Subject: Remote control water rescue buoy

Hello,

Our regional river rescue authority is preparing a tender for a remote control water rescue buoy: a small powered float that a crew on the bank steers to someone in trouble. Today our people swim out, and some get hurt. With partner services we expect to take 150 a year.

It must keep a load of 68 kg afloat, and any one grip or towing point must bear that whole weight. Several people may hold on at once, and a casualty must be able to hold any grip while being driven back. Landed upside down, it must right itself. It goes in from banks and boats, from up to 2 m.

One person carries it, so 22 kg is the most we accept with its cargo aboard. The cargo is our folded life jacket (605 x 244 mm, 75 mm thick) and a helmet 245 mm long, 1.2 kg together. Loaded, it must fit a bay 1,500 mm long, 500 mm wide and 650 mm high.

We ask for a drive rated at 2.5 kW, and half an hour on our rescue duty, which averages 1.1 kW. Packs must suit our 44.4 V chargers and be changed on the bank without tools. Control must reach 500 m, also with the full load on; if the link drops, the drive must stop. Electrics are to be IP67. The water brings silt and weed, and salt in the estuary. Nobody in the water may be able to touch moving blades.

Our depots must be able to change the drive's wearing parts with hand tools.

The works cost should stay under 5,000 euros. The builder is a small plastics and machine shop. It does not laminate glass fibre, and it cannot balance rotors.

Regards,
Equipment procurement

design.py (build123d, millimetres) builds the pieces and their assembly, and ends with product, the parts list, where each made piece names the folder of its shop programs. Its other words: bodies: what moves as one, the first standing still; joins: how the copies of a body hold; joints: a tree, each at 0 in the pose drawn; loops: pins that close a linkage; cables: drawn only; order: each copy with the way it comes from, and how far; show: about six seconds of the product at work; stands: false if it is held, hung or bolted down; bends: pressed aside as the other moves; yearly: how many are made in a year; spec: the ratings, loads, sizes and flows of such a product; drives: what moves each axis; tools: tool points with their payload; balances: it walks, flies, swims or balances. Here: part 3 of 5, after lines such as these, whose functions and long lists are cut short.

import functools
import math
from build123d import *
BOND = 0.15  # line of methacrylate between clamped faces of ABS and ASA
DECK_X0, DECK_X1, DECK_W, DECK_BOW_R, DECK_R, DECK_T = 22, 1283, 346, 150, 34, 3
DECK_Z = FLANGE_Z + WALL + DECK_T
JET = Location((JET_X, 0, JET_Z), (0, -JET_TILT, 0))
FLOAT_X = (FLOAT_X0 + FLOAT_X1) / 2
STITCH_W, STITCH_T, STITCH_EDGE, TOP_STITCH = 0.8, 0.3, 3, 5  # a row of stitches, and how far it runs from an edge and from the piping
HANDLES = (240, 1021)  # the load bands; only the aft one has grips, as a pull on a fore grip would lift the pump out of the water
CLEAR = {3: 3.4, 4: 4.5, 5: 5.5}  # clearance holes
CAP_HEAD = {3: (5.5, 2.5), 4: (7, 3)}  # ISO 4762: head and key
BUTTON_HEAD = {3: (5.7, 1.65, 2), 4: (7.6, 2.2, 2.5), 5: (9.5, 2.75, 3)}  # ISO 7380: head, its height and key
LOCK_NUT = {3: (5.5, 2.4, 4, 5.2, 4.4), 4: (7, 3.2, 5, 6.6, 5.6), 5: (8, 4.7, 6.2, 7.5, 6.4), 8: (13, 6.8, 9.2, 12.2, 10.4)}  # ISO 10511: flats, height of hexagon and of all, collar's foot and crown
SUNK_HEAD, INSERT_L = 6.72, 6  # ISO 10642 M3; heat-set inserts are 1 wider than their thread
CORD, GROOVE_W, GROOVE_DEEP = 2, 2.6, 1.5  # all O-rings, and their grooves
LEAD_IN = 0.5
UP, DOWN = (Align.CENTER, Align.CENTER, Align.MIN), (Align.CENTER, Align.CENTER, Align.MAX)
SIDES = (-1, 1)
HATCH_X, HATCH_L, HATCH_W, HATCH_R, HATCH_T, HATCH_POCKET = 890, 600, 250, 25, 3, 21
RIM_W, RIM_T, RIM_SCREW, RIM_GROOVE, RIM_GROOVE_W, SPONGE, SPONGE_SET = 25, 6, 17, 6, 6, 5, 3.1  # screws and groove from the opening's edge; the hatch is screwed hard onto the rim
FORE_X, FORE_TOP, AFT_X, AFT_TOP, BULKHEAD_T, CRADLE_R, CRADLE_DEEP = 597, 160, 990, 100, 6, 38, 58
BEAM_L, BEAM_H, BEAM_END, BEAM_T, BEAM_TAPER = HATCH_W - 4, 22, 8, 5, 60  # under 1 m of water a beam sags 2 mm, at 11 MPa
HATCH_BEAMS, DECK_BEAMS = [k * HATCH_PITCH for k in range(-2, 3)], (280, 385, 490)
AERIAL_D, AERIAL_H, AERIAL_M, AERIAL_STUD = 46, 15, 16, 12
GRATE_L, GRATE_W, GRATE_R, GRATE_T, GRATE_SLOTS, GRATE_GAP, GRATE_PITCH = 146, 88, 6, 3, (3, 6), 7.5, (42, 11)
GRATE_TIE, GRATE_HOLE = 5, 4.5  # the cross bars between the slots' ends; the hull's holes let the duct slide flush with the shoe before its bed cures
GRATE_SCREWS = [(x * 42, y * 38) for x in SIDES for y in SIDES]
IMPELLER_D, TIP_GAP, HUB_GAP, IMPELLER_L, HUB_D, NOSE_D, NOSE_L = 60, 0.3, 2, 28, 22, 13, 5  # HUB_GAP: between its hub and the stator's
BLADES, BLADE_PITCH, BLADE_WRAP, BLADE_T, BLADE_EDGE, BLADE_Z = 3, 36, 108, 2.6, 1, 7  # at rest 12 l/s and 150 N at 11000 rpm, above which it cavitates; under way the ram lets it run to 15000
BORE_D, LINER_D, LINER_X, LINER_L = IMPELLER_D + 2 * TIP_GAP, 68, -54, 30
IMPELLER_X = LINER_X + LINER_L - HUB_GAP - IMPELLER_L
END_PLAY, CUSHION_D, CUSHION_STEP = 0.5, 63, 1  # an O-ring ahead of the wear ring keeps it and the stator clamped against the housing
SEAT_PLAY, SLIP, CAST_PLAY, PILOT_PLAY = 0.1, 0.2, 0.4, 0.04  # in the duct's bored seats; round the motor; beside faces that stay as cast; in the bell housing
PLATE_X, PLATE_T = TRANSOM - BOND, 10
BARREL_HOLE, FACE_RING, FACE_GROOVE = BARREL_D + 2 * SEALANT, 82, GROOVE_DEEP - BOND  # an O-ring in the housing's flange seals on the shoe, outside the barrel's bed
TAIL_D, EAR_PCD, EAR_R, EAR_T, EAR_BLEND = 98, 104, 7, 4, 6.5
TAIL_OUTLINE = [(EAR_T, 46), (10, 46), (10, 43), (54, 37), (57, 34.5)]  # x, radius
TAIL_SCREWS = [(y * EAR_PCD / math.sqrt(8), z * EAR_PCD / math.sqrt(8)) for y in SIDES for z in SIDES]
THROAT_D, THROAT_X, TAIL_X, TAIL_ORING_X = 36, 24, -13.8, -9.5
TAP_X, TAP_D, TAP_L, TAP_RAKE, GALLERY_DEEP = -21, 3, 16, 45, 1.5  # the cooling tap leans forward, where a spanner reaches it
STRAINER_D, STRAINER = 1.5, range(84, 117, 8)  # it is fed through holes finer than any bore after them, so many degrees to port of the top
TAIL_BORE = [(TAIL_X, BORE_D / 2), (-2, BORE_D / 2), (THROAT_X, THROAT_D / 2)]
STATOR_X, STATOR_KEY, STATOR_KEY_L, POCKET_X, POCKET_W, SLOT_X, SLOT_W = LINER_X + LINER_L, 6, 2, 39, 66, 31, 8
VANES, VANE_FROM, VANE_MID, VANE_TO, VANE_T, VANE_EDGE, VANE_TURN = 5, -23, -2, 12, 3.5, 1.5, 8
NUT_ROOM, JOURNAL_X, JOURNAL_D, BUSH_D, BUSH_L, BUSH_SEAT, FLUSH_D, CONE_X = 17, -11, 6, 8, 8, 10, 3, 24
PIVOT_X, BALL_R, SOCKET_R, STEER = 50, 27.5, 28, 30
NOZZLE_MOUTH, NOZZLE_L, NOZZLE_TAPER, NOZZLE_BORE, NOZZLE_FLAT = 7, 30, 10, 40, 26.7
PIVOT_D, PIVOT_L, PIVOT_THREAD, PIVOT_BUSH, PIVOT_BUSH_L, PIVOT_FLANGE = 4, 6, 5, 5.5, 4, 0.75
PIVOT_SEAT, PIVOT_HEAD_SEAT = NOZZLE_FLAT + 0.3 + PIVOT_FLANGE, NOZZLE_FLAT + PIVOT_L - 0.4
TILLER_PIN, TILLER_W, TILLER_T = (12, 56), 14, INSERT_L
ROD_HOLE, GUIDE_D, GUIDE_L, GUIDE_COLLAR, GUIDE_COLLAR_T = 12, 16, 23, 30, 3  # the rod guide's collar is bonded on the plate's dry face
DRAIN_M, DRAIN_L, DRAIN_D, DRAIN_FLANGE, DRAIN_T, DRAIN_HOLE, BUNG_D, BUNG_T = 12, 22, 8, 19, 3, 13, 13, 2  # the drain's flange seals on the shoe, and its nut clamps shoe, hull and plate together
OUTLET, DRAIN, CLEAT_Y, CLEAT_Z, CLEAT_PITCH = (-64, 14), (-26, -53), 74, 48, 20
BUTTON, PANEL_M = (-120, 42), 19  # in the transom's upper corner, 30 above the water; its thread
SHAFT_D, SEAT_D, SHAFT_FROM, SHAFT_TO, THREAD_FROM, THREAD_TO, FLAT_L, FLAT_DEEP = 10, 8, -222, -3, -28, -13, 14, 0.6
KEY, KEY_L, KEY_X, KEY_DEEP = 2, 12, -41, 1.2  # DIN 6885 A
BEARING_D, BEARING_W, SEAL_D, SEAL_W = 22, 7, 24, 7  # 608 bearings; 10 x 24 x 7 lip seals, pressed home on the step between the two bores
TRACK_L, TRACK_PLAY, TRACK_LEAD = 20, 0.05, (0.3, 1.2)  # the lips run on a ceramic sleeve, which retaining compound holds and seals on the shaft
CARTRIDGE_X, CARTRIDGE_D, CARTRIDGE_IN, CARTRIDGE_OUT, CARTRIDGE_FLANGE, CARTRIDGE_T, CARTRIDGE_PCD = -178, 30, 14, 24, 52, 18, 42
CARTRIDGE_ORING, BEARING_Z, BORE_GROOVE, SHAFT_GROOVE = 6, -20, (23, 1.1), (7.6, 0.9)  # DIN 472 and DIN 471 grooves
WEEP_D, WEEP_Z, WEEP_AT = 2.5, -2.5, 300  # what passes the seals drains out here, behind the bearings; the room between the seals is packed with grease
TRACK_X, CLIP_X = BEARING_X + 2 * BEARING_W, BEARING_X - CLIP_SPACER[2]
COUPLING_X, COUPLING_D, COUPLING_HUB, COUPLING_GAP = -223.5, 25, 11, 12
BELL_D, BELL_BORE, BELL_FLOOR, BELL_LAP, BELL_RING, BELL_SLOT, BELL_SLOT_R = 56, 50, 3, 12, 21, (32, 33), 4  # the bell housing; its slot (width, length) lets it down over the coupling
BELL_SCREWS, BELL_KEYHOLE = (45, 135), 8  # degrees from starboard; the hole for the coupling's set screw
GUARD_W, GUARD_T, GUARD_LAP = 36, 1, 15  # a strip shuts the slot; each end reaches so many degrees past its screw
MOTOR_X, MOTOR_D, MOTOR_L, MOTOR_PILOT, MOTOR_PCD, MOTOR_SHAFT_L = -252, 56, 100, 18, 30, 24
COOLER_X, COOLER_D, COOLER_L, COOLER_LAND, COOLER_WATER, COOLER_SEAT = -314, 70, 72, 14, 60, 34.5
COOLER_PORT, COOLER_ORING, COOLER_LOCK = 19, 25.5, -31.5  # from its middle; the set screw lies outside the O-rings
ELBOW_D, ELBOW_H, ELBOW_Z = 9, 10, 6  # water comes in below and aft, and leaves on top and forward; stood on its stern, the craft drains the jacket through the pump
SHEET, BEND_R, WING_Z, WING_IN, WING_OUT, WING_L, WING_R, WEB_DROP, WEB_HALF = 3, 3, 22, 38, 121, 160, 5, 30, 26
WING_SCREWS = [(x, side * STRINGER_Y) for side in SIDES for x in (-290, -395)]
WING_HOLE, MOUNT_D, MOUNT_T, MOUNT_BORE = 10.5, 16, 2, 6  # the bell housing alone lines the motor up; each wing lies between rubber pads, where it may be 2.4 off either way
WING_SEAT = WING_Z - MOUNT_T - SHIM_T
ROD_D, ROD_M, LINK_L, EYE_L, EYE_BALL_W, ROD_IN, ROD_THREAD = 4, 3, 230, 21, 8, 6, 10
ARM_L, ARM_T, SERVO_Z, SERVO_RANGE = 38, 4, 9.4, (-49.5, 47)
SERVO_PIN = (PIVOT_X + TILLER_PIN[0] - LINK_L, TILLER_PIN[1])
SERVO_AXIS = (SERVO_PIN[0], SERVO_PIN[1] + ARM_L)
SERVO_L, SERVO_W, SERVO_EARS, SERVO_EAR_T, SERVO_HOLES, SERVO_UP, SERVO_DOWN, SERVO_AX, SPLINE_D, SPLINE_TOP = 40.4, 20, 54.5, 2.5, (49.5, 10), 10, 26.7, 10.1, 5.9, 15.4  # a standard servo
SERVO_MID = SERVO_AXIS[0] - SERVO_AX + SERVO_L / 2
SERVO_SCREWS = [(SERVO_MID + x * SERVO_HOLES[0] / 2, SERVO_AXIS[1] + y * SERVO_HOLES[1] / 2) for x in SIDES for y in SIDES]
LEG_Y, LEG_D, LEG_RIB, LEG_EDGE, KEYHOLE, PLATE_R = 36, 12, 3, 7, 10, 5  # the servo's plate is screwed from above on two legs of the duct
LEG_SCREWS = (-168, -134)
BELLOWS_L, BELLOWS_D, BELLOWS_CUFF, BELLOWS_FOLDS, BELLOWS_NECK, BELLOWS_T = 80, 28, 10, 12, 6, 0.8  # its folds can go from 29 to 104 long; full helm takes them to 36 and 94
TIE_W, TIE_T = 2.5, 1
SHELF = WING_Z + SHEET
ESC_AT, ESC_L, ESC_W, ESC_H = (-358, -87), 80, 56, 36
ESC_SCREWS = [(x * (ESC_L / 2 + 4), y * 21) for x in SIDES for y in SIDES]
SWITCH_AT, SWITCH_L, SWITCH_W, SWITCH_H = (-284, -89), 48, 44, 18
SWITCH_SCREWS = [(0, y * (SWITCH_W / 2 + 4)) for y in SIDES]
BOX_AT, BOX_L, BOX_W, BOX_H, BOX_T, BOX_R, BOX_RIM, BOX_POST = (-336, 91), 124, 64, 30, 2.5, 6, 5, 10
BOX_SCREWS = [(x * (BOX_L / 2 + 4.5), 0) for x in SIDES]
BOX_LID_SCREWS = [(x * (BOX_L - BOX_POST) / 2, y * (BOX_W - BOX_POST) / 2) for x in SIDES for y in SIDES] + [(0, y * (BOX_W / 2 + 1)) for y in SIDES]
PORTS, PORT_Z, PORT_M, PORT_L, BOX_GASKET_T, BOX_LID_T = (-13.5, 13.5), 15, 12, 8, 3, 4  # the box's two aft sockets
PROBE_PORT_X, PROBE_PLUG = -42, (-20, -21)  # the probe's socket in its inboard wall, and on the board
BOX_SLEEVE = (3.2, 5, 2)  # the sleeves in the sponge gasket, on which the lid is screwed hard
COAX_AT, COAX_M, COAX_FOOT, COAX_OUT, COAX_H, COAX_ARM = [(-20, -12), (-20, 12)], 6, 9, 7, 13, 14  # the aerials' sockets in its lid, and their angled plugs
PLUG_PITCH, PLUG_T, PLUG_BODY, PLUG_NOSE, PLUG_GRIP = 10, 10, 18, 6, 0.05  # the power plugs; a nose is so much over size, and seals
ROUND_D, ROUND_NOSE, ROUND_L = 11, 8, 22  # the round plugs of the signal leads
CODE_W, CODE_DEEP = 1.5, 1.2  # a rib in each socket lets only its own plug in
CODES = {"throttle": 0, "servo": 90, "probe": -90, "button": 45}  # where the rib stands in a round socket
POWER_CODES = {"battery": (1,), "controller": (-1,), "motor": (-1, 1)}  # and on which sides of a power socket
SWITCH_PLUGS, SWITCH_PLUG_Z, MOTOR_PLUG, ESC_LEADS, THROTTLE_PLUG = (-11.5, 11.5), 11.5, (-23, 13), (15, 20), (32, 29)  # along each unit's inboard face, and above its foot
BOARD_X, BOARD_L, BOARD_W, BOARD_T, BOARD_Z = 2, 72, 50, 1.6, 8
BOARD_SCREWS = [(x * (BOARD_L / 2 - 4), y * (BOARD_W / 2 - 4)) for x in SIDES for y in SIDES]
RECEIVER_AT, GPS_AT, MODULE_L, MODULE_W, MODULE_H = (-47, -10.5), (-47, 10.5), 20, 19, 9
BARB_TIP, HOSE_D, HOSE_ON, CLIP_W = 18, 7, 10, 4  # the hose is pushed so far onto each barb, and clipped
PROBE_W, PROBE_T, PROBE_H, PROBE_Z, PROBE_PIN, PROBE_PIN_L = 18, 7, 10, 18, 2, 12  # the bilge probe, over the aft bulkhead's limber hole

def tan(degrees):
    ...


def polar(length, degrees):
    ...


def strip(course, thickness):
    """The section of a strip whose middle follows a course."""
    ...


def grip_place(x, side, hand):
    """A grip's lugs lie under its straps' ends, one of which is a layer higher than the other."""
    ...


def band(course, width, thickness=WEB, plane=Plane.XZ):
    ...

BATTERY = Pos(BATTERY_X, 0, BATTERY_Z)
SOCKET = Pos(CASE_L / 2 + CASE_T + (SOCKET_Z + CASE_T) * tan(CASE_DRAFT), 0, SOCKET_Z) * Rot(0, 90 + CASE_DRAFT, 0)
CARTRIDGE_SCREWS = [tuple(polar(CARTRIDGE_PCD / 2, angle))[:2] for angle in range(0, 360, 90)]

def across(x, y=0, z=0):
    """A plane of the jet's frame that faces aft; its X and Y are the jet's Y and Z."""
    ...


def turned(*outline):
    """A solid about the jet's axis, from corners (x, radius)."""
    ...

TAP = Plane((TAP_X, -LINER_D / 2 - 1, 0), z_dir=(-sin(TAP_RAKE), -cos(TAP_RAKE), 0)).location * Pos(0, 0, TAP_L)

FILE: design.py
def grate_plan():
    with BuildSketch() as plan:
        RectangleRounded(GRATE_L, GRATE_W, GRATE_R)
        with GridLocations(*GRATE_PITCH, *GRATE_SLOTS):
            SlotOverall(GRATE_PITCH[0] - GRATE_TIE, GRATE_GAP, mode=Mode.SUBTRACT)
    return plan.sketch


def make_grate():
    plan = grate_plan()
    with BuildPart() as grate:
        extrude(plan, amount=-GRATE_T)
        with Locations(*[Location((x, y, -GRATE_T), (180, 0, 0)) for x, y in GRATE_SCREWS]):
            CounterSinkHole(CLEAR[3] / 2, SUNK_HEAD / 2, counter_sink_angle=90)
    return grate.part


def make_wear_ring():
    with BuildPart() as ring:
        with Locations((0, 0, CUSHION_STEP)):
            Cylinder(LINER_D / 2, LINER_L - CUSHION_STEP, align=UP)
        chamfer(ring.edges().filter_by(GeomType.CIRCLE), LEAD_IN)
        Cylinder(CUSHION_D / 2, CUSHION_STEP, align=UP)  # it carries the O-ring
        Cylinder(BORE_D / 2, LINER_L, align=UP, mode=Mode.SUBTRACT)
    return ring.part


def impeller_blade(tip):
    """One left-handed blade, thinner toward its edges."""
    with BuildPart() as blade:
        for k in range(7):
            angle = BLADE_WRAP * k / 6
            with BuildSketch(Plane.XZ.rotated((0, 0, -angle))):
                with Locations((HUB_D / 2 - 2, BLADE_Z + BLADE_PITCH * angle / 360)):
                    Rectangle(tip - HUB_D / 2 + 2, BLADE_T - (BLADE_T - BLADE_EDGE) * (k / 3 - 1) ** 2, align=(Align.MIN, Align.CENTER))
        loft()
    return blade.part


def impeller_casting(stock=0, spigot=0):
    """Hub and blades, with stock on the nose and a spigot behind; the tips stand proud, to be turned."""
    blade = impeller_blade(IMPELLER_D / 2 + 1)
    with BuildPart() as casting:
        with BuildSketch(Plane.XZ):
            Polygon((0, -stock), (NOSE_D / 2 - stock * (HUB_D - NOSE_D) / 2 / NOSE_L, -stock), (HUB_D / 2, NOSE_L), (HUB_D / 2, IMPELLER_L + spigot), (0, IMPELLER_L + spigot), align=None)
        revolve(axis=Axis.Z)
        with PolarLocations(0, BLADES):
            add(blade)
    return casting.part


def make_impeller():
    casting = impeller_casting()
    with BuildPart() as impeller:
        add(casting)
        Cylinder(IMPELLER_D / 2, 3 * IMPELLER_L, mode=Mode.INTERSECT)
        Cone(SEAT_D / 2 + LEAD_IN, SEAT_D / 2, LEAD_IN, align=UP, mode=Mode.SUBTRACT)
        with BuildSketch():
            Circle(SEAT_D / 2)
            Rectangle(SEAT_D / 2 + 1, KEY, align=(Align.MIN, Align.CENTER))
        extrude(amount=IMPELLER_L, mode=Mode.SUBTRACT)
    return impeller.part


def vane_plane(k):
    return Plane.XY.rotated((360 * k / VANES, 0, 0)).offset(4)


def vane_face():
    """The side of a vane that faces away from the swirl: it bends round to the axis' direction."""
    return Edge.make_tangent_arc((VANE_MID, -VANE_EDGE / 2), (-1, 0), (VANE_FROM, VANE_TURN - VANE_EDGE / 2))


def stator_casting(stock=0):
    """Five vanes between a ring and the hub, with stock on the faces that are turned."""
    ring, fore, face = TAIL_X, STATOR_X - stock, vane_face()
    room = turned((STATOR_X, LINER_D / 2), (ring, LINER_D / 2), (ring, BORE_D / 2 - CAST_PLAY), *[(x, r - CAST_PLAY) for x, r in TAIL_BORE[1:]])
    with BuildPart() as casting:
        for k in range(VANES):
            with BuildSketch(vane_plane(k)):
                with BuildLine():
                    add(face)
                    back = ThreePointArc((VANE_FROM, VANE_TURN + VANE_EDGE / 2), (VANE_MID, VANE_T - VANE_EDGE / 2), (VANE_TO, VANE_EDGE / 2))
                    Line(face @ 1, back @ 0)
                    Polyline(face @ 0, (VANE_TO, -VANE_EDGE / 2), back @ 1)
                make_face()
            extrude(amount=BORE_D / 2 - 3)
        add(room, mode=Mode.INTERSECT)
        with BuildSketch():
            with Locations((fore, BORE_D / 2)):
                Rectangle(ring - fore, (LINER_D - BORE_D) / 2 + stock, align=Align.MIN)
            with BuildLine():  # hub and tail cone
                Polyline((CONE_X, 2.5), (CONE_X, 0), (fore, 0), (fore, HUB_D / 2), (-2, HUB_D / 2))
                TangentArc((-2, HUB_D / 2), (CONE_X, 2.5), tangent=(1, 0))
            make_face()
        revolve(axis=Axis.X)
        with Locations(across(ring, 0, (LINER_D + BORE_D) / 4)):  # the key that keeps it from turning
            Box(STATOR_KEY - 2 * CAST_PLAY, 3, STATOR_KEY_L - CAST_PLAY, align=UP)
    return casting.part


STATOR_TAPS = [Rot(angle, 0, 0) * Pos(TAP_X, 0, LINER_D / 2) for angle in STRAINER]


def make_stator():
    """Its hub carries the shaft's journal, and runs true to its ring."""
    casting = stator_casting()
    with BuildPart() as stator:
        add(casting)
        with Locations(across(STATOR_X)):  # room for the nut, and the hole that flushes the bush
            Cylinder(NUT_ROOM / 2, JOURNAL_X - STATOR_X, align=UP, mode=Mode.SUBTRACT)
            Cylinder(FLUSH_D / 2, CONE_X - STATOR_X, align=UP, mode=Mode.SUBTRACT)
        with Locations(across(JOURNAL_X)):  # seat of the bush, H7
            Cylinder(BUSH_D / 2, BUSH_SEAT, align=UP, mode=Mode.SUBTRACT)
        with Locations(*STATOR_TAPS):
            Hole(STRAINER_D / 2, 5)
    return stator.part


def tail_flange():
    """The housing's flange, with ears for its four screws"""
    with BuildSketch() as flange:
        Circle(TAIL_D / 2)
        with Locations(*TAIL_SCREWS):
            Circle(EAR_R)
        fillet([v for v in flange.vertices() if abs(Vector(v).length - TAIL_D / 2) < 0.01 and min(abs(v.X), abs(v.Y)) > 1], EAR_BLEND)
    return flange.sketch


SOCKET_ARC = [(PIVOT_X - math.sqrt(SOCKET_R**2 - THROAT_D**2 / 4), THROAT_D / 2), (POCKET_X, math.sqrt(SOCKET_R**2 - (PIVOT_X - POCKET_X) ** 2))]
SLOT_Z = -(EYE_BALL_W + TILLER_T) / 2


def make_stator_housing():
    flange, end = tail_flange(), TAIL_OUTLINE[-1][0]
    with BuildPart() as housing:
        extrude(across(0) * flange, amount=EAR_T)
        with BuildSketch():
            Polygon((TAIL_X, 0), (end, 0), *TAIL_OUTLINE[::-1], (0, TAIL_OUTLINE[0][1]), (0, LINER_D / 2), (TAIL_X + LEAD_IN, LINER_D / 2), (TAIL_X, LINER_D / 2 - LEAD_IN), align=None)
            with Locations((TAIL_ORING_X, LINER_D / 2)):
                Rectangle(GROOVE_W, 2 * GROOVE_DEEP, mode=Mode.SUBTRACT)
        revolve(axis=Axis.X)
        with BuildSketch(across(0)):  # groove of the flange's O-ring
            Circle(FACE_RING / 2 + GROOVE_W)
            Circle(FACE_RING / 2, mode=Mode.SUBTRACT)
        extrude(amount=FACE_GROOVE, mode=Mode.SUBTRACT)
        with BuildSketch():  # bore, throat and socket
            with BuildLine():
                Polyline(SOCKET_ARC[1], (POCKET_X, 0), (TAIL_X, 0), *TAIL_BORE, SOCKET_ARC[0])
                RadiusArc(*SOCKET_ARC, SOCKET_R)
            make_face()
        revolve(axis=Axis.X, mode=Mode.SUBTRACT)
        with BuildSketch(across(POCKET_X)):  # the pocket in which the nozzle swings
            SlotOverall(POCKET_W, 2 * PIVOT_SEAT)
        extrude(amount=end, mode=Mode.SUBTRACT)
        with Locations((SLOT_X, 0, SLOT_Z)):  # slot for the tiller; its end is a stop
            Box(end, TAIL_D / 2, SLOT_W, align=(Align.MIN, Align.MIN, Align.CENTER), mode=Mode.SUBTRACT)
        with Locations(across(TAIL_X, 0, LINER_D / 2)):  # notch for the stator's key
            Box(STATOR_KEY, 12, STATOR_KEY_L, align=UP, mode=Mode.SUBTRACT)
        with Locations(*[across(EAR_T, y, z) for y, z in TAIL_SCREWS]):
            Hole(CLEAR[4] / 2, EAR_T)
        with Locations(*[Location((PIVOT_X, 0, 0), (turn, 0, 0)) for turn in (0, 180)]):
            Cylinder(PIVOT_BUSH / 2, TAIL_D / 2, align=UP, mode=Mode.SUBTRACT)
            with Locations((0, 0, PIVOT_HEAD_SEAT)):
                Cylinder(4, 10, align=UP, mode=Mode.SUBTRACT)
                Cone(0, 4, 4 / tan(59), align=DOWN, mode=Mode.SUBTRACT)
    return housing.part


def make_nozzle():
    """A ball about the pivot, which runs out into a cone."""
    mouth, touch = (-NOZZLE_MOUTH, math.sqrt(BALL_R**2 - NOZZLE_MOUTH**2)), polar(BALL_R, 90 - NOZZLE_TAPER)
    with BuildPart() as nozzle:
        with BuildSketch():
            with BuildLine():
                RadiusArc(mouth, touch, BALL_R)
                Polyline(touch, (NOZZLE_L, touch.Y - (NOZZLE_L - touch.X) * tan(NOZZLE_TAPER)), (NOZZLE_L, 0), (-NOZZLE_MOUTH, 0), mouth)
            make_face()
        revolve(axis=Axis.X)
        fillet(nozzle.edges().filter_by(GeomType.CIRCLE).sort_by(Axis.X)[-1], 1)
        Box(4 * BALL_R, 4 * BALL_R, 2 * NOZZLE_FLAT, mode=Mode.INTERSECT)
        with BuildSketch(Plane.XY.offset(-EYE_BALL_W / 2)):  # tiller
            with Locations((TILLER_PIN[0], TILLER_PIN[1] / 2 + 9)):
                SlotCenterToCenter(TILLER_PIN[1] - 18, TILLER_W, rotation=90)
        extrude(amount=-TILLER_T)
        with BuildSketch(across(-NOZZLE_MOUTH - 0.1)):  # the mouth is wide, to catch the jet at full helm
            Ellipse(BALL_R - 2.5, NOZZLE_BORE / 2 + 0.5)
        with BuildSketch(across(NOZZLE_L + 0.1)):
            Ellipse(NOZZLE_BORE / 2 + 0.01, NOZZLE_BORE / 2)
        loft(mode=Mode.SUBTRACT)
        Cylinder(2, 3 * BALL_R, mode=Mode.SUBTRACT)
        with Locations(TILLER_PIN):
            Cylinder(2, BALL_R, mode=Mode.SUBTRACT)
    return nozzle.part


# ---------------------------------------------------------------- Drive line
def shaft_outline():
    """Radius and place of the shaft's corners, from the coupling aft; a fit's clearance comes off the shaft."""
    c, seat, slide, journal, shoulder = LEAD_IN, SEAT_D / 2, SEAT_D / 2 - 0.01, JOURNAL_D / 2 - 0.03, TRACK_X + TRACK_L
    fore = [(seat - c, SHAFT_FROM), (seat, SHAFT_FROM + c), (seat, shoulder), (SHAFT_D / 2, shoulder)]
    aft = [(SHAFT_D / 2, IMPELLER_X), (slide, IMPELLER_X), (slide, THREAD_TO - 0.8), (slide - 0.8, THREAD_TO), (journal, THREAD_TO), (journal, SHAFT_TO - c), (journal - c, SHAFT_TO)]
    return fore, aft


def make_shaft():
    fore, aft = shaft_outline()
    with BuildPart() as shaft:
        with BuildSketch(Plane.XZ):
            Polygon((0, SHAFT_FROM), *fore, *aft, (0, SHAFT_TO), align=None)
            with Locations((SHAFT_GROOVE[0] / 2, CLIP_X)):
                Rectangle(2, SHAFT_GROOVE[1], align=(Align.MIN, Align.MAX), mode=Mode.SUBTRACT)
        revolve(axis=Axis.Z)
        with BuildSketch(Plane.YZ.offset(SEAT_D / 2 - KEY_DEEP)):
            with Locations((0, KEY_X)):
                SlotOverall(KEY_L, KEY, rotation=90)
        extrude(amount=KEY, mode=Mode.SUBTRACT)
        with Locations((SEAT_D / 2 - FLAT_DEEP, 0, SHAFT_FROM)):  # flat for the coupling's set screw
            Box(KEY, SEAT_D, FLAT_L, align=(Align.MIN, Align.CENTER, Align.MIN), mode=Mode.SUBTRACT)
    return shaft.part


def make_seal_sleeve():
    """Its lead-in for the lips is at z = 0."""
    bore, r = (SEAT_D + TRACK_PLAY) / 2, SHAFT_D / 2
    with BuildPart() as sleeve:
        with BuildSketch(Plane.XZ):
            Polygon((bore, 0), (r - TRACK_LEAD[0], 0), (r, TRACK_LEAD[1]), (r, TRACK_L), (bore, TRACK_L), align=None)
        revolve(axis=Axis.Z)
    return sleeve.part


def make_key():
    with BuildPart() as key:
        with BuildSketch(Plane.YZ):
            SlotOverall(KEY_L, KEY, rotation=90)
        extrude(amount=KEY)
    return key.part


def cartridge_grooves():
    """Where the two circlip grooves begin, one each side of the bearings."""
    return BEARING_Z - BORE_GROOVE[1], BEARING_Z + 2 * BEARING_W


def radial(radius, degrees, z):
    """A place on a cylinder about Z, whose own Z points outward."""
    return Rot(0, 0, degrees) * Location((radius, 0, z), (0, 90, 0))


CARTRIDGE_RIM = (CARTRIDGE_FLANGE - PILOT_PLAY) / 2
CARTRIDGE_TAPS, WEEP = [radial(CARTRIDGE_RIM, angle, BELL_LAP / 2 - CARTRIDGE_T) for angle in BELL_SCREWS], radial(CARTRIDGE_RIM, WEEP_AT, WEEP_Z)


def make_cartridge():
    """The rim of its flange is the bell housing's pilot, and runs true to its bore."""
    r, c, bore, seal, rim = CARTRIDGE_D / 2, LEAD_IN, BEARING_D / 2, SEAL_D / 2, CARTRIDGE_RIM
    with BuildPart() as cartridge:
        with BuildSketch(Plane.XZ):
            Polygon((bore + c, -CARTRIDGE_OUT), (r - c, -CARTRIDGE_OUT), (r, c - CARTRIDGE_OUT), (r, -CARTRIDGE_T), (rim - c, -CARTRIDGE_T), (rim, c - CARTRIDGE_T), (rim, 0), (r, 0), (r, CARTRIDGE_IN - c), (r - c, CARTRIDGE_IN), (seal + c, CARTRIDGE_IN), (seal, CARTRIDGE_IN - c), (seal, 0), (bore, 0), (bore, c - CARTRIDGE_OUT), align=None)
            with Locations((r, CARTRIDGE_ORING)):
                Rectangle(2 * GROOVE_DEEP, GROOVE_W, mode=Mode.SUBTRACT)
            with Locations(*[(BORE_GROOVE[0] / 2, z) for z in cartridge_grooves()]):
                Rectangle(2, BORE_GROOVE[1], align=(Align.MAX, Align.MIN), mode=Mode.SUBTRACT)
        revolve(axis=Axis.Z)
        with Locations(*CARTRIDGE_SCREWS):
            Hole(CLEAR[3] / 2)
        with Locations(*CARTRIDGE_TAPS):
            Hole(2, 11)
        with Locations(WEEP):
            Hole(WEEP_D / 2, rim - bore + 2)
    return cartridge.part

def make_bearing_ring(outer):
    """A ring of a 608 bearing."""
    with BuildPart() as ring:
        Cylinder(BEARING_D / 2 if outer else 6.25, BEARING_W, align=UP)
        if outer:
            chamfer(ring.edges().filter_by(GeomType.CIRCLE), 0.3)
        Cylinder(6.5 if outer else SEAT_D / 2, BEARING_W, align=UP, mode=Mode.SUBTRACT)
    return ring.part


def make_lip_seal():
    r, h = SHAFT_D / 2, (SEAL_D - SHAFT_D) / 2
    section = [(0.93, 0), (1, 0.1), (1, 0.9), (0.93, 1), (0.72, 1), (0.72, 0.28), (0.35, 0.28), (0.42, 0.85), (0.27, 0.95), (0, 0.72), (0.24, 0.28), (0.26, 0)]
    with BuildPart() as seal:
        with BuildSketch(Plane.XZ):
            Polygon(*[(r + a * h, b * SEAL_W) for a, b in section], align=None)
        revolve(axis=Axis.Z)
    return seal.part


def circlip(outer, inner, thickness, lug, gap):
    """A sprung ring, with plier holes in lugs at y = -lug, one each side of the gap."""
    with BuildPart() as ring:
        with BuildSketch():
            Circle(outer)
            Circle(inner, mode=Mode.SUBTRACT)
            with Locations(*[(side * (gap / 2 + 1.3), -lug) for side in SIDES]):
                Circle(1.5)
                Circle(0.6, mode=Mode.SUBTRACT)
            Rectangle(gap, 2 * outer, align=(Align.CENTER, Align.MAX), mode=Mode.SUBTRACT)
        extrude(amount=thickness)
    return ring.part


def make_bore_circlip():
    return circlip(BORE_GROOVE[0] / 2, 9.2, 1, 7.8, 5.1)


def make_shaft_circlip():
    return circlip(5.2, SHAFT_GROOVE[0] / 2, 0.8, 5.2, 1.8)


def make_coupling_hub():
    """Half a jaw coupling: the hub lies above z = 0 beyond the spider, and its three jaws reach across it."""
    with BuildPart() as hub:
        with Locations((0, 0, COUPLING_GAP / 2)):
            Cylinder(COUPLING_D / 2, COUPLING_HUB, align=UP)
            chamfer(hub.edges().group_by(Axis.Z)[-1], LEAD_IN)
        for k in range(3):
            with BuildSketch(Plane.XZ.rotated((0, 0, 120 * k + 15))):
                with Locations((6.5, COUPLING_GAP / 2)):
                    Rectangle(COUPLING_D / 2 - 6.5, COUPLING_GAP - 1, align=(Align.MIN, Align.MAX))
            revolve(axis=Axis.Z, revolution_arc=30)
        Hole(SEAT_D / 2)
        with Locations(Plane((0, 0, (COUPLING_GAP + COUPLING_HUB) / 2), z_dir=(1, 0, 0))):
            Cylinder(2, COUPLING_D, align=UP, mode=Mode.SUBTRACT)
    return hub.part


def make_coupling_spider():
    with BuildPart() as spider:
        Cylinder(6.3, COUPLING_GAP - 0.4)
        for k in range(6):
            with BuildSketch(Plane.XZ.rotated((0, 0, 60 * k - 15))):
                with Locations((6, 0)):
                    Rectangle(COUPLING_D / 2 - 6, COUPLING_GAP - 0.4, align=(Align.MIN, Align.CENTER))
            revolve(axis=Axis.Z, revolution_arc=30)
        Hole(SEAT_D / 2 + 0.3)
    return spider.part


MOTOR_SCREWS = [tuple(polar(MOTOR_PCD / 2, angle))[:2] for angle in range(45, 360, 90)]
PHASES = [(16, 11), (8, 18), (-2, 20)]
BELL_X = MOTOR_X + SHEET
BELL_SEAT = CARTRIDGE_X - CARTRIDGE_T - BELL_X
BELL_L = BELL_SEAT + BELL_LAP
BELL_HOLES = [*[(radial(BELL_D / 2, angle, BELL_L - BELL_LAP / 2), CLEAR[4]) for angle in BELL_SCREWS], (radial(BELL_D / 2, 0, COUPLING_X - (COUPLING_GAP + COUPLING_HUB) / 2 - BELL_X), BELL_KEYHOLE)]


def make_bell_housing():
    """It centres the motor's pilot on the cartridge; its floor lies on the bracket's web, at z = 0."""
    pilot, ring, mouth, rim, c = MOTOR_PILOT / 2, BELL_RING / 2, CARTRIDGE_FLANGE / 2, BELL_D / 2, LEAD_IN
    with BuildPart() as bell:
        with BuildSketch(Plane.XZ):
            Polygon((pilot + c, SLIP - SHEET), (ring, SLIP - SHEET), (ring, 0), (rim, 0), (rim, BELL_L), (mouth + c, BELL_L), (mouth, BELL_L - c), (mouth, BELL_SEAT), (BELL_BORE / 2, BELL_SEAT), (BELL_BORE / 2, BELL_FLOOR), (pilot, BELL_FLOOR), (pilot, SLIP - SHEET + c), align=None)
        revolve(axis=Axis.Z)
        with Locations(*[(x, y, BELL_FLOOR) for x, y in MOTOR_SCREWS]):
            Hole(CLEAR[4] / 2, BELL_FLOOR)
        for place, d in BELL_HOLES:
            with Locations(place):
                Hole(d / 2, 6)
        with BuildSketch(Plane.XZ):
            with Locations((0, BELL_L)):
                RectangleRounded(BELL_SLOT[0], 2 * BELL_SLOT[1], BELL_SLOT_R)
        extrude(amount=BELL_D, mode=Mode.SUBTRACT)
    return bell.part


def guard_course():
    radius, start = (BELL_D + GUARD_T) / 2, BELL_SCREWS[1] - GUARD_LAP
    return polar(radius, start), start + 90, [(radius, 360 + BELL_SCREWS[0] + GUARD_LAP - start)]


def make_coupling_guard():
    """It is sprung round the bell housing's mouth, and held by the housing's two screws."""
    ring = band(guard_course(), GUARD_W, GUARD_T, Plane.XY)
    with BuildPart() as guard:
        add(ring)
        with Locations(*[radial(BELL_D / 2 + GUARD_T, angle, (GUARD_W - BELL_LAP) / 2) for angle in BELL_SCREWS]):
            Hole(CLEAR[4] / 2, 2 * GUARD_T)
    return guard.part


def make_motor_stator():
    """Case, windings and bearings of the inrunner; its face is z = 0."""
    with BuildPart() as stator:
        Cylinder(MOTOR_D / 2, MOTOR_L, align=DOWN)
        chamfer(stator.edges().filter_by(GeomType.CIRCLE), 1)
        Cylinder(MOTOR_PILOT / 2, 2, align=UP)
        with Locations((0, 0, -MOTOR_L / 2)):
            Cylinder(14.5, MOTOR_L - 26, mode=Mode.SUBTRACT)
            Cylinder(SEAT_D / 2 + 0.03, MOTOR_L + 10, mode=Mode.SUBTRACT)
        with Locations(*MOTOR_SCREWS):
            Hole(2, 9)
    return stator.part


def make_motor_rotor():
    with BuildPart() as rotor:
        with Locations((0, 0, MOTOR_SHAFT_L)):
            Cylinder(SEAT_D / 2, MOTOR_L + MOTOR_SHAFT_L - 2, align=DOWN)
        chamfer(rotor.edges().group_by(Axis.Z)[-1], LEAD_IN)
        with Locations((0, 0, -MOTOR_L / 2)):
            Cylinder(14, MOTOR_L - 26.2)
        with Locations((SEAT_D / 2 - FLAT_DEEP, 0, MOTOR_SHAFT_L)):
            Box(KEY, SEAT_D, FLAT_L + 2, align=(Align.MIN, Align.CENTER, Align.MAX), mode=Mode.SUBTRACT)
    return rotor.part


JACKET_LOCK = Plane((0, COOLER_D / 2, COOLER_LOCK), z_dir=(0, 1, 0)).location
JACKET_PORTS = [Plane((0, side * COOLER_SEAT, -side * COOLER_PORT), x_dir=(0, 0, 1), z_dir=(0, side, 0)).location for side in SIDES]


def make_motor_jacket():
    bore = (MOTOR_D + SLIP) / 2
    with BuildPart() as jacket:
        Cylinder(COOLER_D / 2, COOLER_L)
        Cylinder(bore, COOLER_L, mode=Mode.SUBTRACT)
        chamfer(jacket.edges().filter_by(GeomType.CIRCLE), LEAD_IN)
        Cylinder(COOLER_WATER / 2, COOLER_L - 2 * COOLER_LAND, mode=Mode.SUBTRACT)
        with Locations(*[(0, 0, side * COOLER_ORING) for side in SIDES]):
            Cylinder(bore + GROOVE_DEEP, GROOVE_W, mode=Mode.SUBTRACT)
        with Locations(*JACKET_PORTS):
            Cylinder(5, 2, align=UP, mode=Mode.SUBTRACT)
            Cylinder(2.5, 8, align=DOWN, mode=Mode.SUBTRACT)
        with Locations(JACKET_LOCK):
            Hole(2, 10)
    return jacket.part


def wing_taps():
    """The tapped holes of the wings, for controller, main switch and radio box."""
    return [(at[0] + x, at[1] + y) for at, screws in ((ESC_AT, ESC_SCREWS), (SWITCH_AT, SWITCH_SCREWS), (BOX_AT, BOX_SCREWS)) for x, y in screws]


def bracket_web():
    """The motor bracket's upright web seen from aft, up to where its wings bend forward."""
    top = WING_Z - BEND_R
    with BuildSketch() as web:
        Polygon((-WEB_HALF, -WEB_DROP), (WEB_HALF, -WEB_DROP), (WING_OUT, top - 12), (WING_OUT, top), (-WING_OUT, top), (-WING_OUT, top - 12), align=None)
        fillet(web.vertices().group_by(Axis.Y)[0], 10)
        with Locations((0, top)):
            Rectangle(2 * WING_IN, 4, mode=Mode.SUBTRACT)
        Circle((BELL_RING + SLIP) / 2, mode=Mode.SUBTRACT)
        with Locations(*MOTOR_SCREWS):
            Circle(CLEAR[4] / 2, mode=Mode.SUBTRACT)
    return web.sketch


def make_motor_bracket():
    web = bracket_web()
    section = strip(((MOTOR_X + SHEET / 2, WING_Z - BEND_R), 90, [(BEND_R + SHEET / 2, 90), WING_L - BEND_R]), SHEET)
    with BuildPart() as bracket:
        extrude(across(MOTOR_X) * web, amount=SHEET, dir=(1, 0, 0))
        for side in SIDES:
            extrude(Plane.XZ.offset(-side * WING_IN) * section, amount=WING_OUT - WING_IN, dir=(0, side, 0))
        fillet(bracket.edges().filter_by(Axis.Z).group_by(Axis.X)[0], WING_R)
        with Locations(*[(x, y, SHELF) for x, y in WING_SCREWS]):
            Hole(WING_HOLE / 2, SHEET)
        with Locations(*[(x, y, SHELF) for x, y in wing_taps()]):
            Hole(1.5, SHEET)
    return bracket.part


def make_wing_mount():
    """A rubber pad, as squeezed to its sleeve's length."""
    return make_washer(MOUNT_BORE, MOUNT_D, MOUNT_T)


# ---------------------------------------------------------------- Steering
SERVO = JET * Location((*SERVO_AXIS, SERVO_Z), (0, 180, 0))


def make_servo_case():
    middle = SERVO_AX - SERVO_L / 2
    with BuildPart() as case:
        with Locations((middle, 0, -SERVO_DOWN)):
            Box(SERVO_L, SERVO_W, SERVO_UP + SERVO_DOWN, align=UP)
        fillet(case.edges().filter_by(Axis.Z), 1)
        with BuildSketch():
            with Locations((middle, 0)):
                RectangleRounded(SERVO_EARS, SERVO_W, 1.6)
                with GridLocations(*SERVO_HOLES, 2, 2):
                    Circle(2.2, mode=Mode.SUBTRACT)
        extrude(amount=SERVO_EAR_T)
        with Locations((0, 0, SERVO_UP)):
            Cylinder(6.5, 1.6, align=UP)
            Cylinder(SPLINE_D / 2 + 0.05, 8, mode=Mode.SUBTRACT)
    return case.part


def make_servo_output():
    """The splined output with its aluminium arm and screw."""
    under = SERVO_Z + EYE_BALL_W / 2
    with BuildPart() as output:
        with Locations((0, 0, SERVO_UP - 4)):
            Cylinder(SPLINE_D / 2, SPLINE_TOP - SERVO_UP + 4, align=UP)
        with BuildSketch(Plane.XY.offset(under)):
            Circle(6)
            with Locations((0, -ARM_L / 2)):
                SlotCenterToCenter(ARM_L, 8, rotation=90)
            with Locations((0, -ARM_L)):
                Circle(1.5, mode=Mode.SUBTRACT)
        extrude(amount=ARM_T)
        with Locations((0, 0, under + ARM_T)):
            Cylinder(2.7, 1.6, align=UP)
    return output.part


BRACKET_L, BRACKET_Y = SERVO_EARS + 10, SERVO_AXIS[1] + 17


def servo_plate():
    """Through the hole over the arm's tip, the key reaches the link's screw."""
    with BuildSketch() as plan:
        with Locations((SERVO_MID, BRACKET_Y)):
            RectangleRounded(BRACKET_L, BRACKET_Y - LEG_Y + LEG_EDGE, PLATE_R, align=(Align.CENTER, Align.MAX))
        with Locations((SERVO_MID, SERVO_AXIS[1])):
            RectangleRounded(SERVO_L + 0.5, SERVO_W + 0.5, 1, mode=Mode.SUBTRACT)
        with Locations(SERVO_PIN):
            Circle(KEYHOLE / 2, mode=Mode.SUBTRACT)
        with Locations(*[(x, LEG_Y) for x in LEG_SCREWS]):
            Circle(CLEAR[4] / 2, mode=Mode.SUBTRACT)
    return plan.sketch


def make_servo_bracket():
    plan = servo_plate()
    with BuildPart() as bracket:
        extrude(Pos(0, 0, SERVO_Z) * plan, amount=SHEET)
        with Locations(*[(x, y, SERVO_Z + SHEET) for x, y in SERVO_SCREWS]):
            Hole(1.5, SHEET)
    return bracket.part


ROD_L = LINK_L - 2 * (EYE_L - ROD_IN)


ROD_TIP = [(ROD_M / 2 - 0.4, 0), (ROD_M / 2, 0.4), (ROD_M / 2, ROD_THREAD + 1), (ROD_D / 2, ROD_THREAD + 2)]


def make_push_rod():
    with BuildPart() as rod:
        with BuildSketch(Plane.XZ):
            Polygon((0, 0), *ROD_TIP, *[(r, ROD_L - z) for r, z in reversed(ROD_TIP)], (0, ROD_L), align=None)
        revolve(axis=Axis.Z)
    return rod.part


def make_rod_end():
    """An M3 female rod end: the ball's bore is Z and the shank points along X."""
    with BuildPart() as eye:
        Cylinder(6, 4.5)
        with BuildSketch(across(5)):
            Circle(3.25)
        extrude(amount=EYE_L - 5)
        with BuildSketch(across(EYE_L)):
            RegularPolygon(3.5, 6, major_radius=False)
        extrude(amount=-3)
        with Locations(across(EYE_L)):
            Cylinder(ROD_M / 2, 10, align=DOWN, mode=Mode.SUBTRACT)
        Sphere(4, mode=Mode.SUBTRACT)
    return eye.part


def make_rod_end_ball():
    with BuildPart() as ball:
        Sphere(3.97)
        Cylinder(2.5, EYE_BALL_W)  # collars
        Hole(ROD_M / 2)
    return ball.part


CUFF_R, NECK_R = GUIDE_D * 0.48, ROD_D * 0.48


def make_bellows():
    """Its cuff, a little under size, grips the rod guide at z = 0."""
    pitch = (BELLOWS_L - BELLOWS_CUFF - BELLOWS_NECK) / BELLOWS_FOLDS
    folds = [(BELLOWS_D / 2 - BELLOWS_T if k % 2 else CUFF_R, BELLOWS_CUFF + k * pitch / 2) for k in range(2 * BELLOWS_FOLDS)]
    inside = [(CUFF_R, 0), *folds, (NECK_R, BELLOWS_L - BELLOWS_NECK)]
    with BuildPart() as bellows:
        with BuildSketch(Plane.XZ):
            Polygon(*[(r + BELLOWS_T * (2 if r == NECK_R else 1), z) for r, z in inside], *inside[::-1], align=None)
        revolve(axis=Axis.Z)
    return bellows.part


def make_bellows_neck():
    """The end of the bellows that is clamped on the rod, and travels with it."""
    with BuildPart() as neck:
        Cylinder(NECK_R + 2 * BELLOWS_T, BELLOWS_NECK)
        Hole(NECK_R)
    return neck.part


def make_cable_tie(d):
    """Drawn tight round a diameter, with its tail cut off."""
    with BuildPart() as tie:
        Cylinder(d / 2 + TIE_T, TIE_W)
        with Locations((0, d / 2 + 0.2)):
            Box(4.5, 3.6, 4.4, align=(Align.CENTER, Align.MIN, Align.CENTER))
        Hole(d / 2)
    return tie.part


def make_pivot_screw():
    with BuildPart() as screw:
        Cylinder(PIVOT_D / 2 - 0.02, PIVOT_L, align=UP)
        Cylinder(1.5, PIVOT_THREAD, align=DOWN)
        with Locations((0, 0, PIVOT_L)):
            Cylinder(3.5, 3, align=UP)
        with BuildSketch(Plane.XY.offset(PIVOT_L + 3)):
            RegularPolygon(1, 6, major_radius=False)
        extrude(amount=-1.5, mode=Mode.SUBTRACT)
    return screw.part


def make_bush(bore, outside, length, flange, flange_t):
    """A flanged plain bush; the flange seats on z = 0."""
    with BuildPart() as bush:
        Cylinder(outside / 2, length - flange_t, align=DOWN)
        chamfer(bush.edges().group_by(Axis.Z)[0], 0.3)
        Cylinder(flange / 2, flange_t, align=UP)
        Hole(bore / 2)
    return bush.part


# ---------------------------------------------------------------- Electrics and fittings
ESC, SWITCH, BOX = (JET * Pos(*at, SHELF) for at in (ESC_AT, SWITCH_AT, BOX_AT))
ESC_BARBS, ESC_BARB_Z, ESC_BARB_L = (-14, 14), ESC_H - 5, 12


def inboard(x, y, z):
    """A place on a unit's starboard face, whose Z points out of it."""
    return Location((x, y, z), (-90, 0, 0))


MOTOR_SOCKET, THROTTLE_SOCKET = (inboard(x, ESC_W / 2, z) for x, z in (MOTOR_PLUG, THROTTLE_PLUG))
SWITCH_SOCKETS, BUTTON_SOCKET = [inboard(x, SWITCH_W / 2, SWITCH_PLUG_Z) for x in SWITCH_PLUGS], across(SWITCH_L / 2, 0, SWITCH_H / 2).location
BOX_PORTS = [*[across(BOX_L / 2, y, PORT_Z).location for y in PORTS], Location((PROBE_PORT_X, -BOX_W / 2, PORT_Z), (90, 0, 0))]


def power_socket(poles, code, grip=0):
    """The room of a power plug's nose, under z = 0; one square end keys it, and ribs code it."""
    width, high = poles * PLUG_PITCH - 2 + grip, PLUG_T - 2 + grip
    with BuildPart() as nose:
        with BuildSketch():
            SlotOverall(width, high)
            Rectangle(width / 2, high, align=(Align.MIN, Align.CENTER))
            with Locations(*[(0, side * high / 2) for side in POWER_CODES[code]]):
                Rectangle(CODE_W, 2 * CODE_DEEP, mode=Mode.SUBTRACT)
        extrude(amount=-PLUG_NOSE)
    return nose.part


def make_power_plug(poles, code):
    nose = power_socket(poles, code, PLUG_GRIP)
    with BuildPart() as plug:
        Box(poles * PLUG_PITCH + 1, PLUG_T, PLUG_BODY, align=UP)
        fillet(plug.edges().filter_by(Axis.Z), 2)
        add(nose)
    return plug.part


def round_socket(code):
    """The room of a round plug's nose, under z = 0; a flat keys it, and a rib codes it."""
    with BuildPart() as nose:
        Cylinder(ROUND_NOSE / 2, PLUG_NOSE, align=DOWN)
        split(bisect_by=Plane.YZ.offset(1 - ROUND_NOSE / 2))
        with PolarLocations(ROUND_NOSE / 2, 1, CODES[code]):
            Box(2 * CODE_DEEP, CODE_W, PLUG_NOSE, align=DOWN, mode=Mode.SUBTRACT)
    return nose.part


def make_round_plug(code):
    nose = round_socket(code)
    with BuildPart() as plug:
        Cylinder(ROUND_D / 2, ROUND_L, align=UP)
        chamfer(plug.edges().group_by(Axis.Z)[-1], 1.5)
        add(nose)
    return plug.part


def potted_case(length, width, height, screws):
    """A sealed unit on a base plate with screw holes."""
    with BuildPart() as case:
        with BuildSketch():
            RectangleRounded(max(length, 2 * max(x for x, y in screws) + 8), max(width, 2 * max(y for x, y in screws) + 8), 3)
            with Locations(*screws):
                Circle(CLEAR[3] / 2, mode=Mode.SUBTRACT)
        extrude(amount=2)
        with BuildSketch():
            RectangleRounded(length, width, 3)
        extrude(amount=height)
        chamfer(case.edges().group_by(Axis.Z)[-1], 1)
    return case.part


def make_speed_controller():
    case, sockets = potted_case(ESC_L, ESC_W, ESC_H, ESC_SCREWS), [MOTOR_SOCKET * power_socket(3, "motor"), THROTTLE_SOCKET * round_socket("throttle")]
    with BuildPart() as controller:
        add(case)
        add(sockets, mode=Mode.SUBTRACT)
        with Locations(*[across(ESC_L / 2, y, ESC_BARB_Z) for y in ESC_BARBS]):  # barbs of its cold plate
            Cylinder(2.3, ESC_BARB_L, align=UP)
        with BuildLine(Plane.XY.offset(ESC_BARB_Z)):
            FilletPolyline((ESC_L, ESC_BARBS[0]), (8 - ESC_L / 2, ESC_BARBS[0]), (8 - ESC_L / 2, ESC_BARBS[1]), (ESC_L, ESC_BARBS[1]), radius=8)
        with BuildSketch(across(ESC_L, ESC_BARBS[0], ESC_BARB_Z)):
            Circle(1.5)
        sweep(mode=Mode.SUBTRACT)
    return controller.part


def make_main_switch():
    case, sockets = potted_case(SWITCH_L, SWITCH_W, SWITCH_H, SWITCH_SCREWS), [SWITCH_SOCKETS[0] * power_socket(2, "controller"), SWITCH_SOCKETS[1] * power_socket(2, "battery"), BUTTON_SOCKET * round_socket("button")]
    with BuildPart() as switch:
        add(case)
        add(sockets, mode=Mode.SUBTRACT)
    return switch.part


def box_rim(hole, open_middle=True):
    """The rim of the radio box, on which its gasket lies."""
    with BuildSketch() as rim:
        RectangleRounded(BOX_L, BOX_W, BOX_R - 1)
        if open_middle:
            RectangleRounded(BOX_L - 2 * BOX_RIM, BOX_W - 2 * BOX_RIM, 2, mode=Mode.SUBTRACT)
        with Locations(*BOX_LID_SCREWS):
            RectangleRounded(BOX_POST, BOX_POST, BOX_R - 1.1)
            Circle(hole / 2, mode=Mode.SUBTRACT)
    return rim.sketch


def make_radio_box():
    rim = box_rim(4)
    with BuildPart() as box:
        with BuildSketch():
            RectangleRounded(BOX_L, BOX_W, BOX_R - 1)
        extrude(amount=BOX_H)
        offset(amount=-BOX_T, openings=box.faces().sort_by(Axis.Z)[-1])
        extrude(rim.moved(Pos(0, 0, BOX_H)), amount=-2.5)
        with BuildSketch():
            with Locations(*BOX_LID_SCREWS):
                RectangleRounded(BOX_POST, BOX_POST, BOX_R - 1.1)
        extrude(amount=BOX_H - 1)
        with BuildSketch():  # feet
            SlotCenterToCenter(2 * BOX_SCREWS[1][0], 9)
            with Locations(*BOX_SCREWS):
                Circle(CLEAR[3] / 2, mode=Mode.SUBTRACT)
        extrude(amount=2)
        with Locations(*[(BOARD_X + x, y) for x, y in BOARD_SCREWS]):
            Cylinder(4, BOARD_Z, align=UP)
        with Locations(*[(BOARD_X + x, y, BOARD_Z) for x, y in BOARD_SCREWS]):
            Hole(2, INSERT_L)
        with Locations(*[(x, y, BOX_H) for x, y in BOX_LID_SCREWS]):
            Hole(2, INSERT_L + 2)
        with Locations(*BOX_PORTS):
            Hole(PORT_M / 2 + 0.25, BOX_T + 0.1)
    return box.part


def make_radio_gasket():
    rim = box_rim(BOX_SLEEVE[1])
    with BuildPart() as gasket:
        extrude(rim, amount=BOX_GASKET_T)
    return gasket.part


def make_radio_lid():
    plan = box_rim(CLEAR[3], open_middle=False)
    with BuildPart() as lid:
        extrude(plan, amount=BOX_LID_T)
        with Locations(*COAX_AT):
            Hole(COAX_M / 2 + 0.25)
    return lid.part


def make_aerial():
    """One dome over the radio's aerial and the satellite patch; its sealed foot seats on z = 0."""
    with BuildPart() as aerial:
        Cylinder(AERIAL_D / 2, AERIAL_H, align=UP)
        fillet(aerial.edges().group_by(Axis.Z)[-1], 6)
        Cylinder(AERIAL_M / 2, AERIAL_STUD, align=DOWN)
    return aerial.part


def make_aerial_socket():
    """Its sealed collar seats on z = 0."""
    collar = hexagon(9, 0, 2, COAX_M)
    with BuildPart() as socket:
        add(collar)
        Cylinder(COAX_M / 2, COAX_OUT, align=UP)
        Cylinder(COAX_M / 2, COAX_FOOT, align=DOWN)
    return socket.part


def make_aerial_plug():
    """It stands over its socket, whose collar seats on z = 0; the lead leaves along X."""
    nut = hexagon(8, 2.5, COAX_OUT + 1, COAX_M)
    with BuildPart() as plug:
        add(nut)
        with Locations((0, 0, COAX_OUT)):
            Box(6.5, 6.5, COAX_H + 3 - COAX_OUT, align=UP)
        with Locations(across(0, 0, COAX_H)):
            Cylinder(2.2, COAX_ARM, align=UP)
    return plug.part


def make_aerial_nut():
    return hexagon(8, -2, 0, COAX_M)


def make_control_board():
    with BuildPart() as board:
        with BuildSketch():
            Rectangle(BOARD_L, BOARD_W)
            with Locations(*BOARD_SCREWS):
                Circle(1.6, mode=Mode.SUBTRACT)
        extrude(amount=BOARD_T)
    return board.part


def make_module():
    """A receiver or satellite module under its screening can."""
    with BuildPart() as module:
        Box(MODULE_L, MODULE_W, MODULE_H - 4, align=UP)
        Box(MODULE_L - 5, MODULE_W - 4, MODULE_H, align=UP)
    return module.part


def hexagon(flats, low, high, bore):
    with BuildPart() as nut:
        with BuildSketch(Plane.XY.offset(low)):
            RegularPolygon(flats / 2, 6, major_radius=False)
            Circle(bore / 2, mode=Mode.SUBTRACT)
        extrude(amount=high - low)
    return nut.part


def make_box_socket(code):
    """It seats on z = 0."""
    spanner, socket = hexagon(15, 0, 3, PORT_M), Pos(0, 0, PORT_L) * round_socket(code)
    with BuildPart() as port:
        Cylinder(PORT_M / 2, PORT_L, align=UP)
        Cylinder(PORT_M / 2, 7, align=DOWN)
        add(spanner)
        add(socket, mode=Mode.SUBTRACT)
    return port.part


def make_socket_nut():
    return hexagon(15, -3, 0, PORT_M)


def make_button():
    """A 19 mm sealed push button; its head seats on z = 0."""
    with BuildPart() as button:
        Cylinder(11, 2, align=UP)
        chamfer(button.edges().group_by(Axis.Z)[-1], 0.8)
        Cylinder(7.25, 2.3, align=UP)
        Cylinder(PANEL_M / 2, 16, align=DOWN)
        Cylinder(8.5, 30, align=DOWN)
        with GridLocations(4.75, 0, 3, 1):
            Box(0.5, 2.8, 37, align=DOWN)
    return button.part


def make_panel_nut():
    return hexagon(22, -3, 0, PANEL_M)


def make_hose_barb():
    """M5 to a hose of 4 bore; the hexagon seats on z = 0."""
    spanner = hexagon(8, 0, 4, 2.5)
    with BuildPart() as barb:
        add(spanner)
        Cylinder(2.5, 4.5, align=DOWN)
        Cylinder(2, 7, align=UP)
        with Locations(*[(0, 0, BARB_TIP - 3.7 * k) for k in range(3)]):
            Cone(2.4, 1.9, 3.7, align=DOWN)
        Hole(1.25)
    return barb.part


def make_jacket_elbow():
    """A banjo from M5 to a hose of 4 bore; it seats on z = 0, and its barb points along X."""
    with BuildPart() as elbow:
        Cylinder(ELBOW_D / 2, ELBOW_H, align=UP)
        Cylinder(2.5, 4.5, align=DOWN)
        with BuildSketch(Plane.XY.offset(ELBOW_H)):
            RegularPolygon(3.5, 6, major_radius=False)
        extrude(amount=3)
        with Locations(across(0, 0, ELBOW_Z)):
            Cylinder(2, 7, align=UP)
            with Locations(*[(0, 0, BARB_TIP - 3.7 * k) for k in range(3)]):
                Cone(2.4, 1.9, 3.7, align=DOWN)
            Cylinder(1.25, BARB_TIP, align=UP, mode=Mode.SUBTRACT)
        with Locations((0, 0, ELBOW_Z + 2)):
            Cylinder(1.4, 2 * ELBOW_H, align=DOWN, mode=Mode.SUBTRACT)
    return elbow.part


def make_hose_clip():
    """A band with a crimped ear."""
    with BuildPart() as clip:
        Cylinder(HOSE_D / 2 + 0.4, CLIP_W)
        with Locations((0, HOSE_D / 2)):
            Box(3, 2.2, CLIP_W, align=(Align.CENTER, Align.MIN, Align.CENTER))
        Hole(HOSE_D / 2 - 0.1)
    return clip.part


def make_bilge_probe():
    """Its back is stuck on x = 0; two pins hang under it."""
    with BuildPart() as probe:
        with Locations((-PROBE_T / 2, 0)):
            Box(PROBE_T, PROBE_W, PROBE_H, align=UP)
            with GridLocations(0, PROBE_W / 2, 1, 2):
                Cylinder(PROBE_PIN / 2, PROBE_PIN_L, align=DOWN)
    return probe.part


def make_drain_body():
    """Its flange, which has a sealing ring and two flats, seats on z = 0."""
    with BuildPart() as body:
        Cylinder(DRAIN_FLANGE / 2, DRAIN_T, align=UP)
        Box(DRAIN_FLANGE - 2, DRAIN_FLANGE + 2, 3 * DRAIN_T, mode=Mode.INTERSECT)
        Cylinder(DRAIN_M / 2, DRAIN_L, align=DOWN)
        with Locations((0, 0, DRAIN_T)):
            CounterBoreHole(DRAIN_D / 2, BUNG_D / 2 + SLIP, BUNG_T)
    return body.part


def make_drain_nut():
    return hexagon(17, -5, 0, DRAIN_M)


def make_drain_plug():
    """It is turned with a coin; its sealing collar seats on z = 0."""
    with BuildPart() as plug:
        Cylinder(BUNG_D / 2, BUNG_T, align=UP)
        Cylinder(DRAIN_D / 2, DRAIN_D, align=DOWN)
        with Locations((0, 0, BUNG_T)):
            Box(2, BUNG_D - 2, 1.5, align=DOWN, mode=Mode.SUBTRACT)
    return plug.part


def make_cleat():
    with BuildPart() as cleat:
        with BuildSketch():
            SlotCenterToCenter(CLEAT_PITCH, 10)
        extrude(amount=9)
        with BuildSketch(Plane.XY.offset(7)):
            Ellipse(28, 5.5)
        extrude(amount=5)
        with Locations((-CLEAT_PITCH / 2, 0, 12), (CLEAT_PITCH / 2, 0, 12)):
            CounterBoreHole(CLEAR[4] / 2, 3.7, 4)
    return cleat.part


# ---------------------------------------------------------------- Screws and the like
def screw(d, length, head, key, depth):
    """A shank down from z = 0 under a head whose outline is given from the axis outward, with a hexagon socket."""
    with BuildPart() as part:
        with BuildSketch(Plane.XZ):
            Polygon(*head[::-1], (0, -length), (d * 0.38, -length), (d / 2, d * 0.12 - length), align=None)
        revolve(axis=Axis.Z)
        with BuildSketch(Plane.XY.offset(head[0][1])):
            RegularPolygon(key / 2, 6, major_radius=False)
        extrude(amount=-depth, mode=Mode.SUBTRACT)
    return part.part


def make_cap_screw(d, length):
    head, key = CAP_HEAD[d]
    return screw(d, length, [(0, d), (head * 0.45, d), (head / 2, d * 0.9), (head / 2, 0), (d / 2, 0)], key, d * 0.55)


def make_button_screw(d, length):
    head, high, key = BUTTON_HEAD[d]
    return screw(d, length, [(0, high), (head * 0.22, high), (head * 0.45, high * 0.4), (head / 2, high * 0.15), (head / 2, 0), (d / 2, 0)], key, high * 0.6)


def make_sunk_screw(d, length):
    return screw(d, length, [(0, 0), (SUNK_HEAD / 2, 0), (d / 2, (d - SUNK_HEAD) / 2)], 2, 1.3)


def make_clinch_stud(d, length):
    """Its head lies flush at z = 0, and is drawn at the size of its hole"""
    with BuildPart() as stud:
        Cylinder(d / 2, length, align=UP)
        chamfer(stud.edges().sort_by(Axis.Z)[-1], d / 8)
    return stud.part


def make_set_screw(d, length):
    return screw(d, length, [(0, 0), (d / 2, 0)], d / 2, length * 0.39)


def make_insert(d, length):
    with BuildPart() as insert:
        Cylinder(d / 2 + 0.5, length, align=DOWN)
        Hole(d / 2)
    return insert.part


def make_jam_nut():
    return hexagon(5.5, 0, 2.4, ROD_M)


def make_lock_nut(d):
    flats, high, whole, collar, crown = LOCK_NUT[d]
    body = hexagon(flats, 0, high, d)
    with BuildPart() as nut:
        add(body)
        with Locations((0, 0, high)):
            Cone(collar / 2, crown / 2, whole - high, align=UP)
        Hole(d / 2)
    return nut.part


def make_washer(bore, outside, thickness):
    with BuildPart() as washer:
        Cylinder(outside / 2, thickness, align=UP)
        Hole(bore / 2)
    return washer.part


def make_o_ring(bore):
    with BuildPart() as ring:
        Torus((bore + CORD) / 2, CORD / 2)
    return ring.part


# ---------------------------------------------------------------- Places
def on_axis(x, y=0, z=0, way=1):
    """A place in the jet's frame whose Z points aft (way 1) or forward."""
    return JET * across(x, y, z).location * Rot(90 - 90 * way, 0, 0)


def on_side(side, y):
    """For stitches, drawn from the side, on cloth that hangs plumb so far out."""
    return Location((0, side * (y + STITCH_T / 2) + STITCH_T / 2, 0), (90, 0, 0))


ENDS = [Location(), Location((2 * FLOAT_X, 0, 0), 180)]
HATCH, CONNECTOR = Pos(HATCH_X, 0, DECK_Z), BATTERY * SOCKET * Pos(0, 0, BOND)
PIVOTS = [JET * Location((PIVOT_X, 0, 0), (turn, 0, 0)) for turn in (0, 180)]
LINK_PINS = [JET * Pos(*SERVO_PIN), JET * Location((SERVO_PIN[0] + LINK_L, SERVO_PIN[1]), 180)]
COUPLING = [on_axis(COUPLING_X, way=way) for way in SIDES]
BARBS = [JET * TAP, on_axis(PLATE_X - PLATE_T, *OUTLET, -1), on_axis(COOLER_X) * JACKET_PORTS[1]]
ELBOW = on_axis(COOLER_X) * JACKET_PORTS[0]
HOSE_ENDS = [place * Pos(0, 0, BARB_TIP) for place in (*BARBS, ELBOW * Location((0, 0, ELBOW_Z), (0, 90, 0)))] + [ESC * across(ESC_L / 2 + ESC_BARB_L, y, ESC_BARB_Z).location for y in ESC_BARBS]
BOARD, BOX_LID = BOX * Pos(BOARD_X, 0, BOARD_Z), BOX * Pos(0, 0, BOX_H + BOX_SLEEVE[2])
PORT_SEATS, PROBE = [BOX * place for place in BOX_PORTS], Pos(AFT_X, 0, PROBE_Z)
COAX = [BOX_LID * Pos(x, y, BOX_LID_T) for x, y in COAX_AT]
POWER_PLUGS, SIGNAL_PLUGS = [SWITCH * place for place in SWITCH_SOCKETS], [SWITCH * BUTTON_SOCKET, ESC * THROTTLE_SOCKET, *[place * Pos(0, 0, PORT_L) for place in PORT_SEATS]]
HATCH_TOP, BELLOWS = HATCH * Pos(0, 0, RIM_T + HATCH_T), on_axis(PLATE_X - GUIDE_L + BELLOWS_CUFF, TILLER_PIN[1], way=-1)
WING_SEATS = [JET * Pos(x, y, WING_SEAT) for x, y in WING_SCREWS]
BEAMS = [Plane((x - BEAM_T / 2, 0, z), x_dir=(0, 1, 0), z_dir=(1, 0, 0)).location for x, z in (*[(HATCH_X + x, DECK_Z + RIM_T) for x in HATCH_BEAMS], *[(x, DECK_Z - DECK_T) for x in DECK_BEAMS])]
CLEATS = [on_axis(0, side * CLEAT_Y, CLEAT_Z) for side in SIDES]
GRIPS = [grip_place(HANDLES[1], side, 1) for side in SIDES]
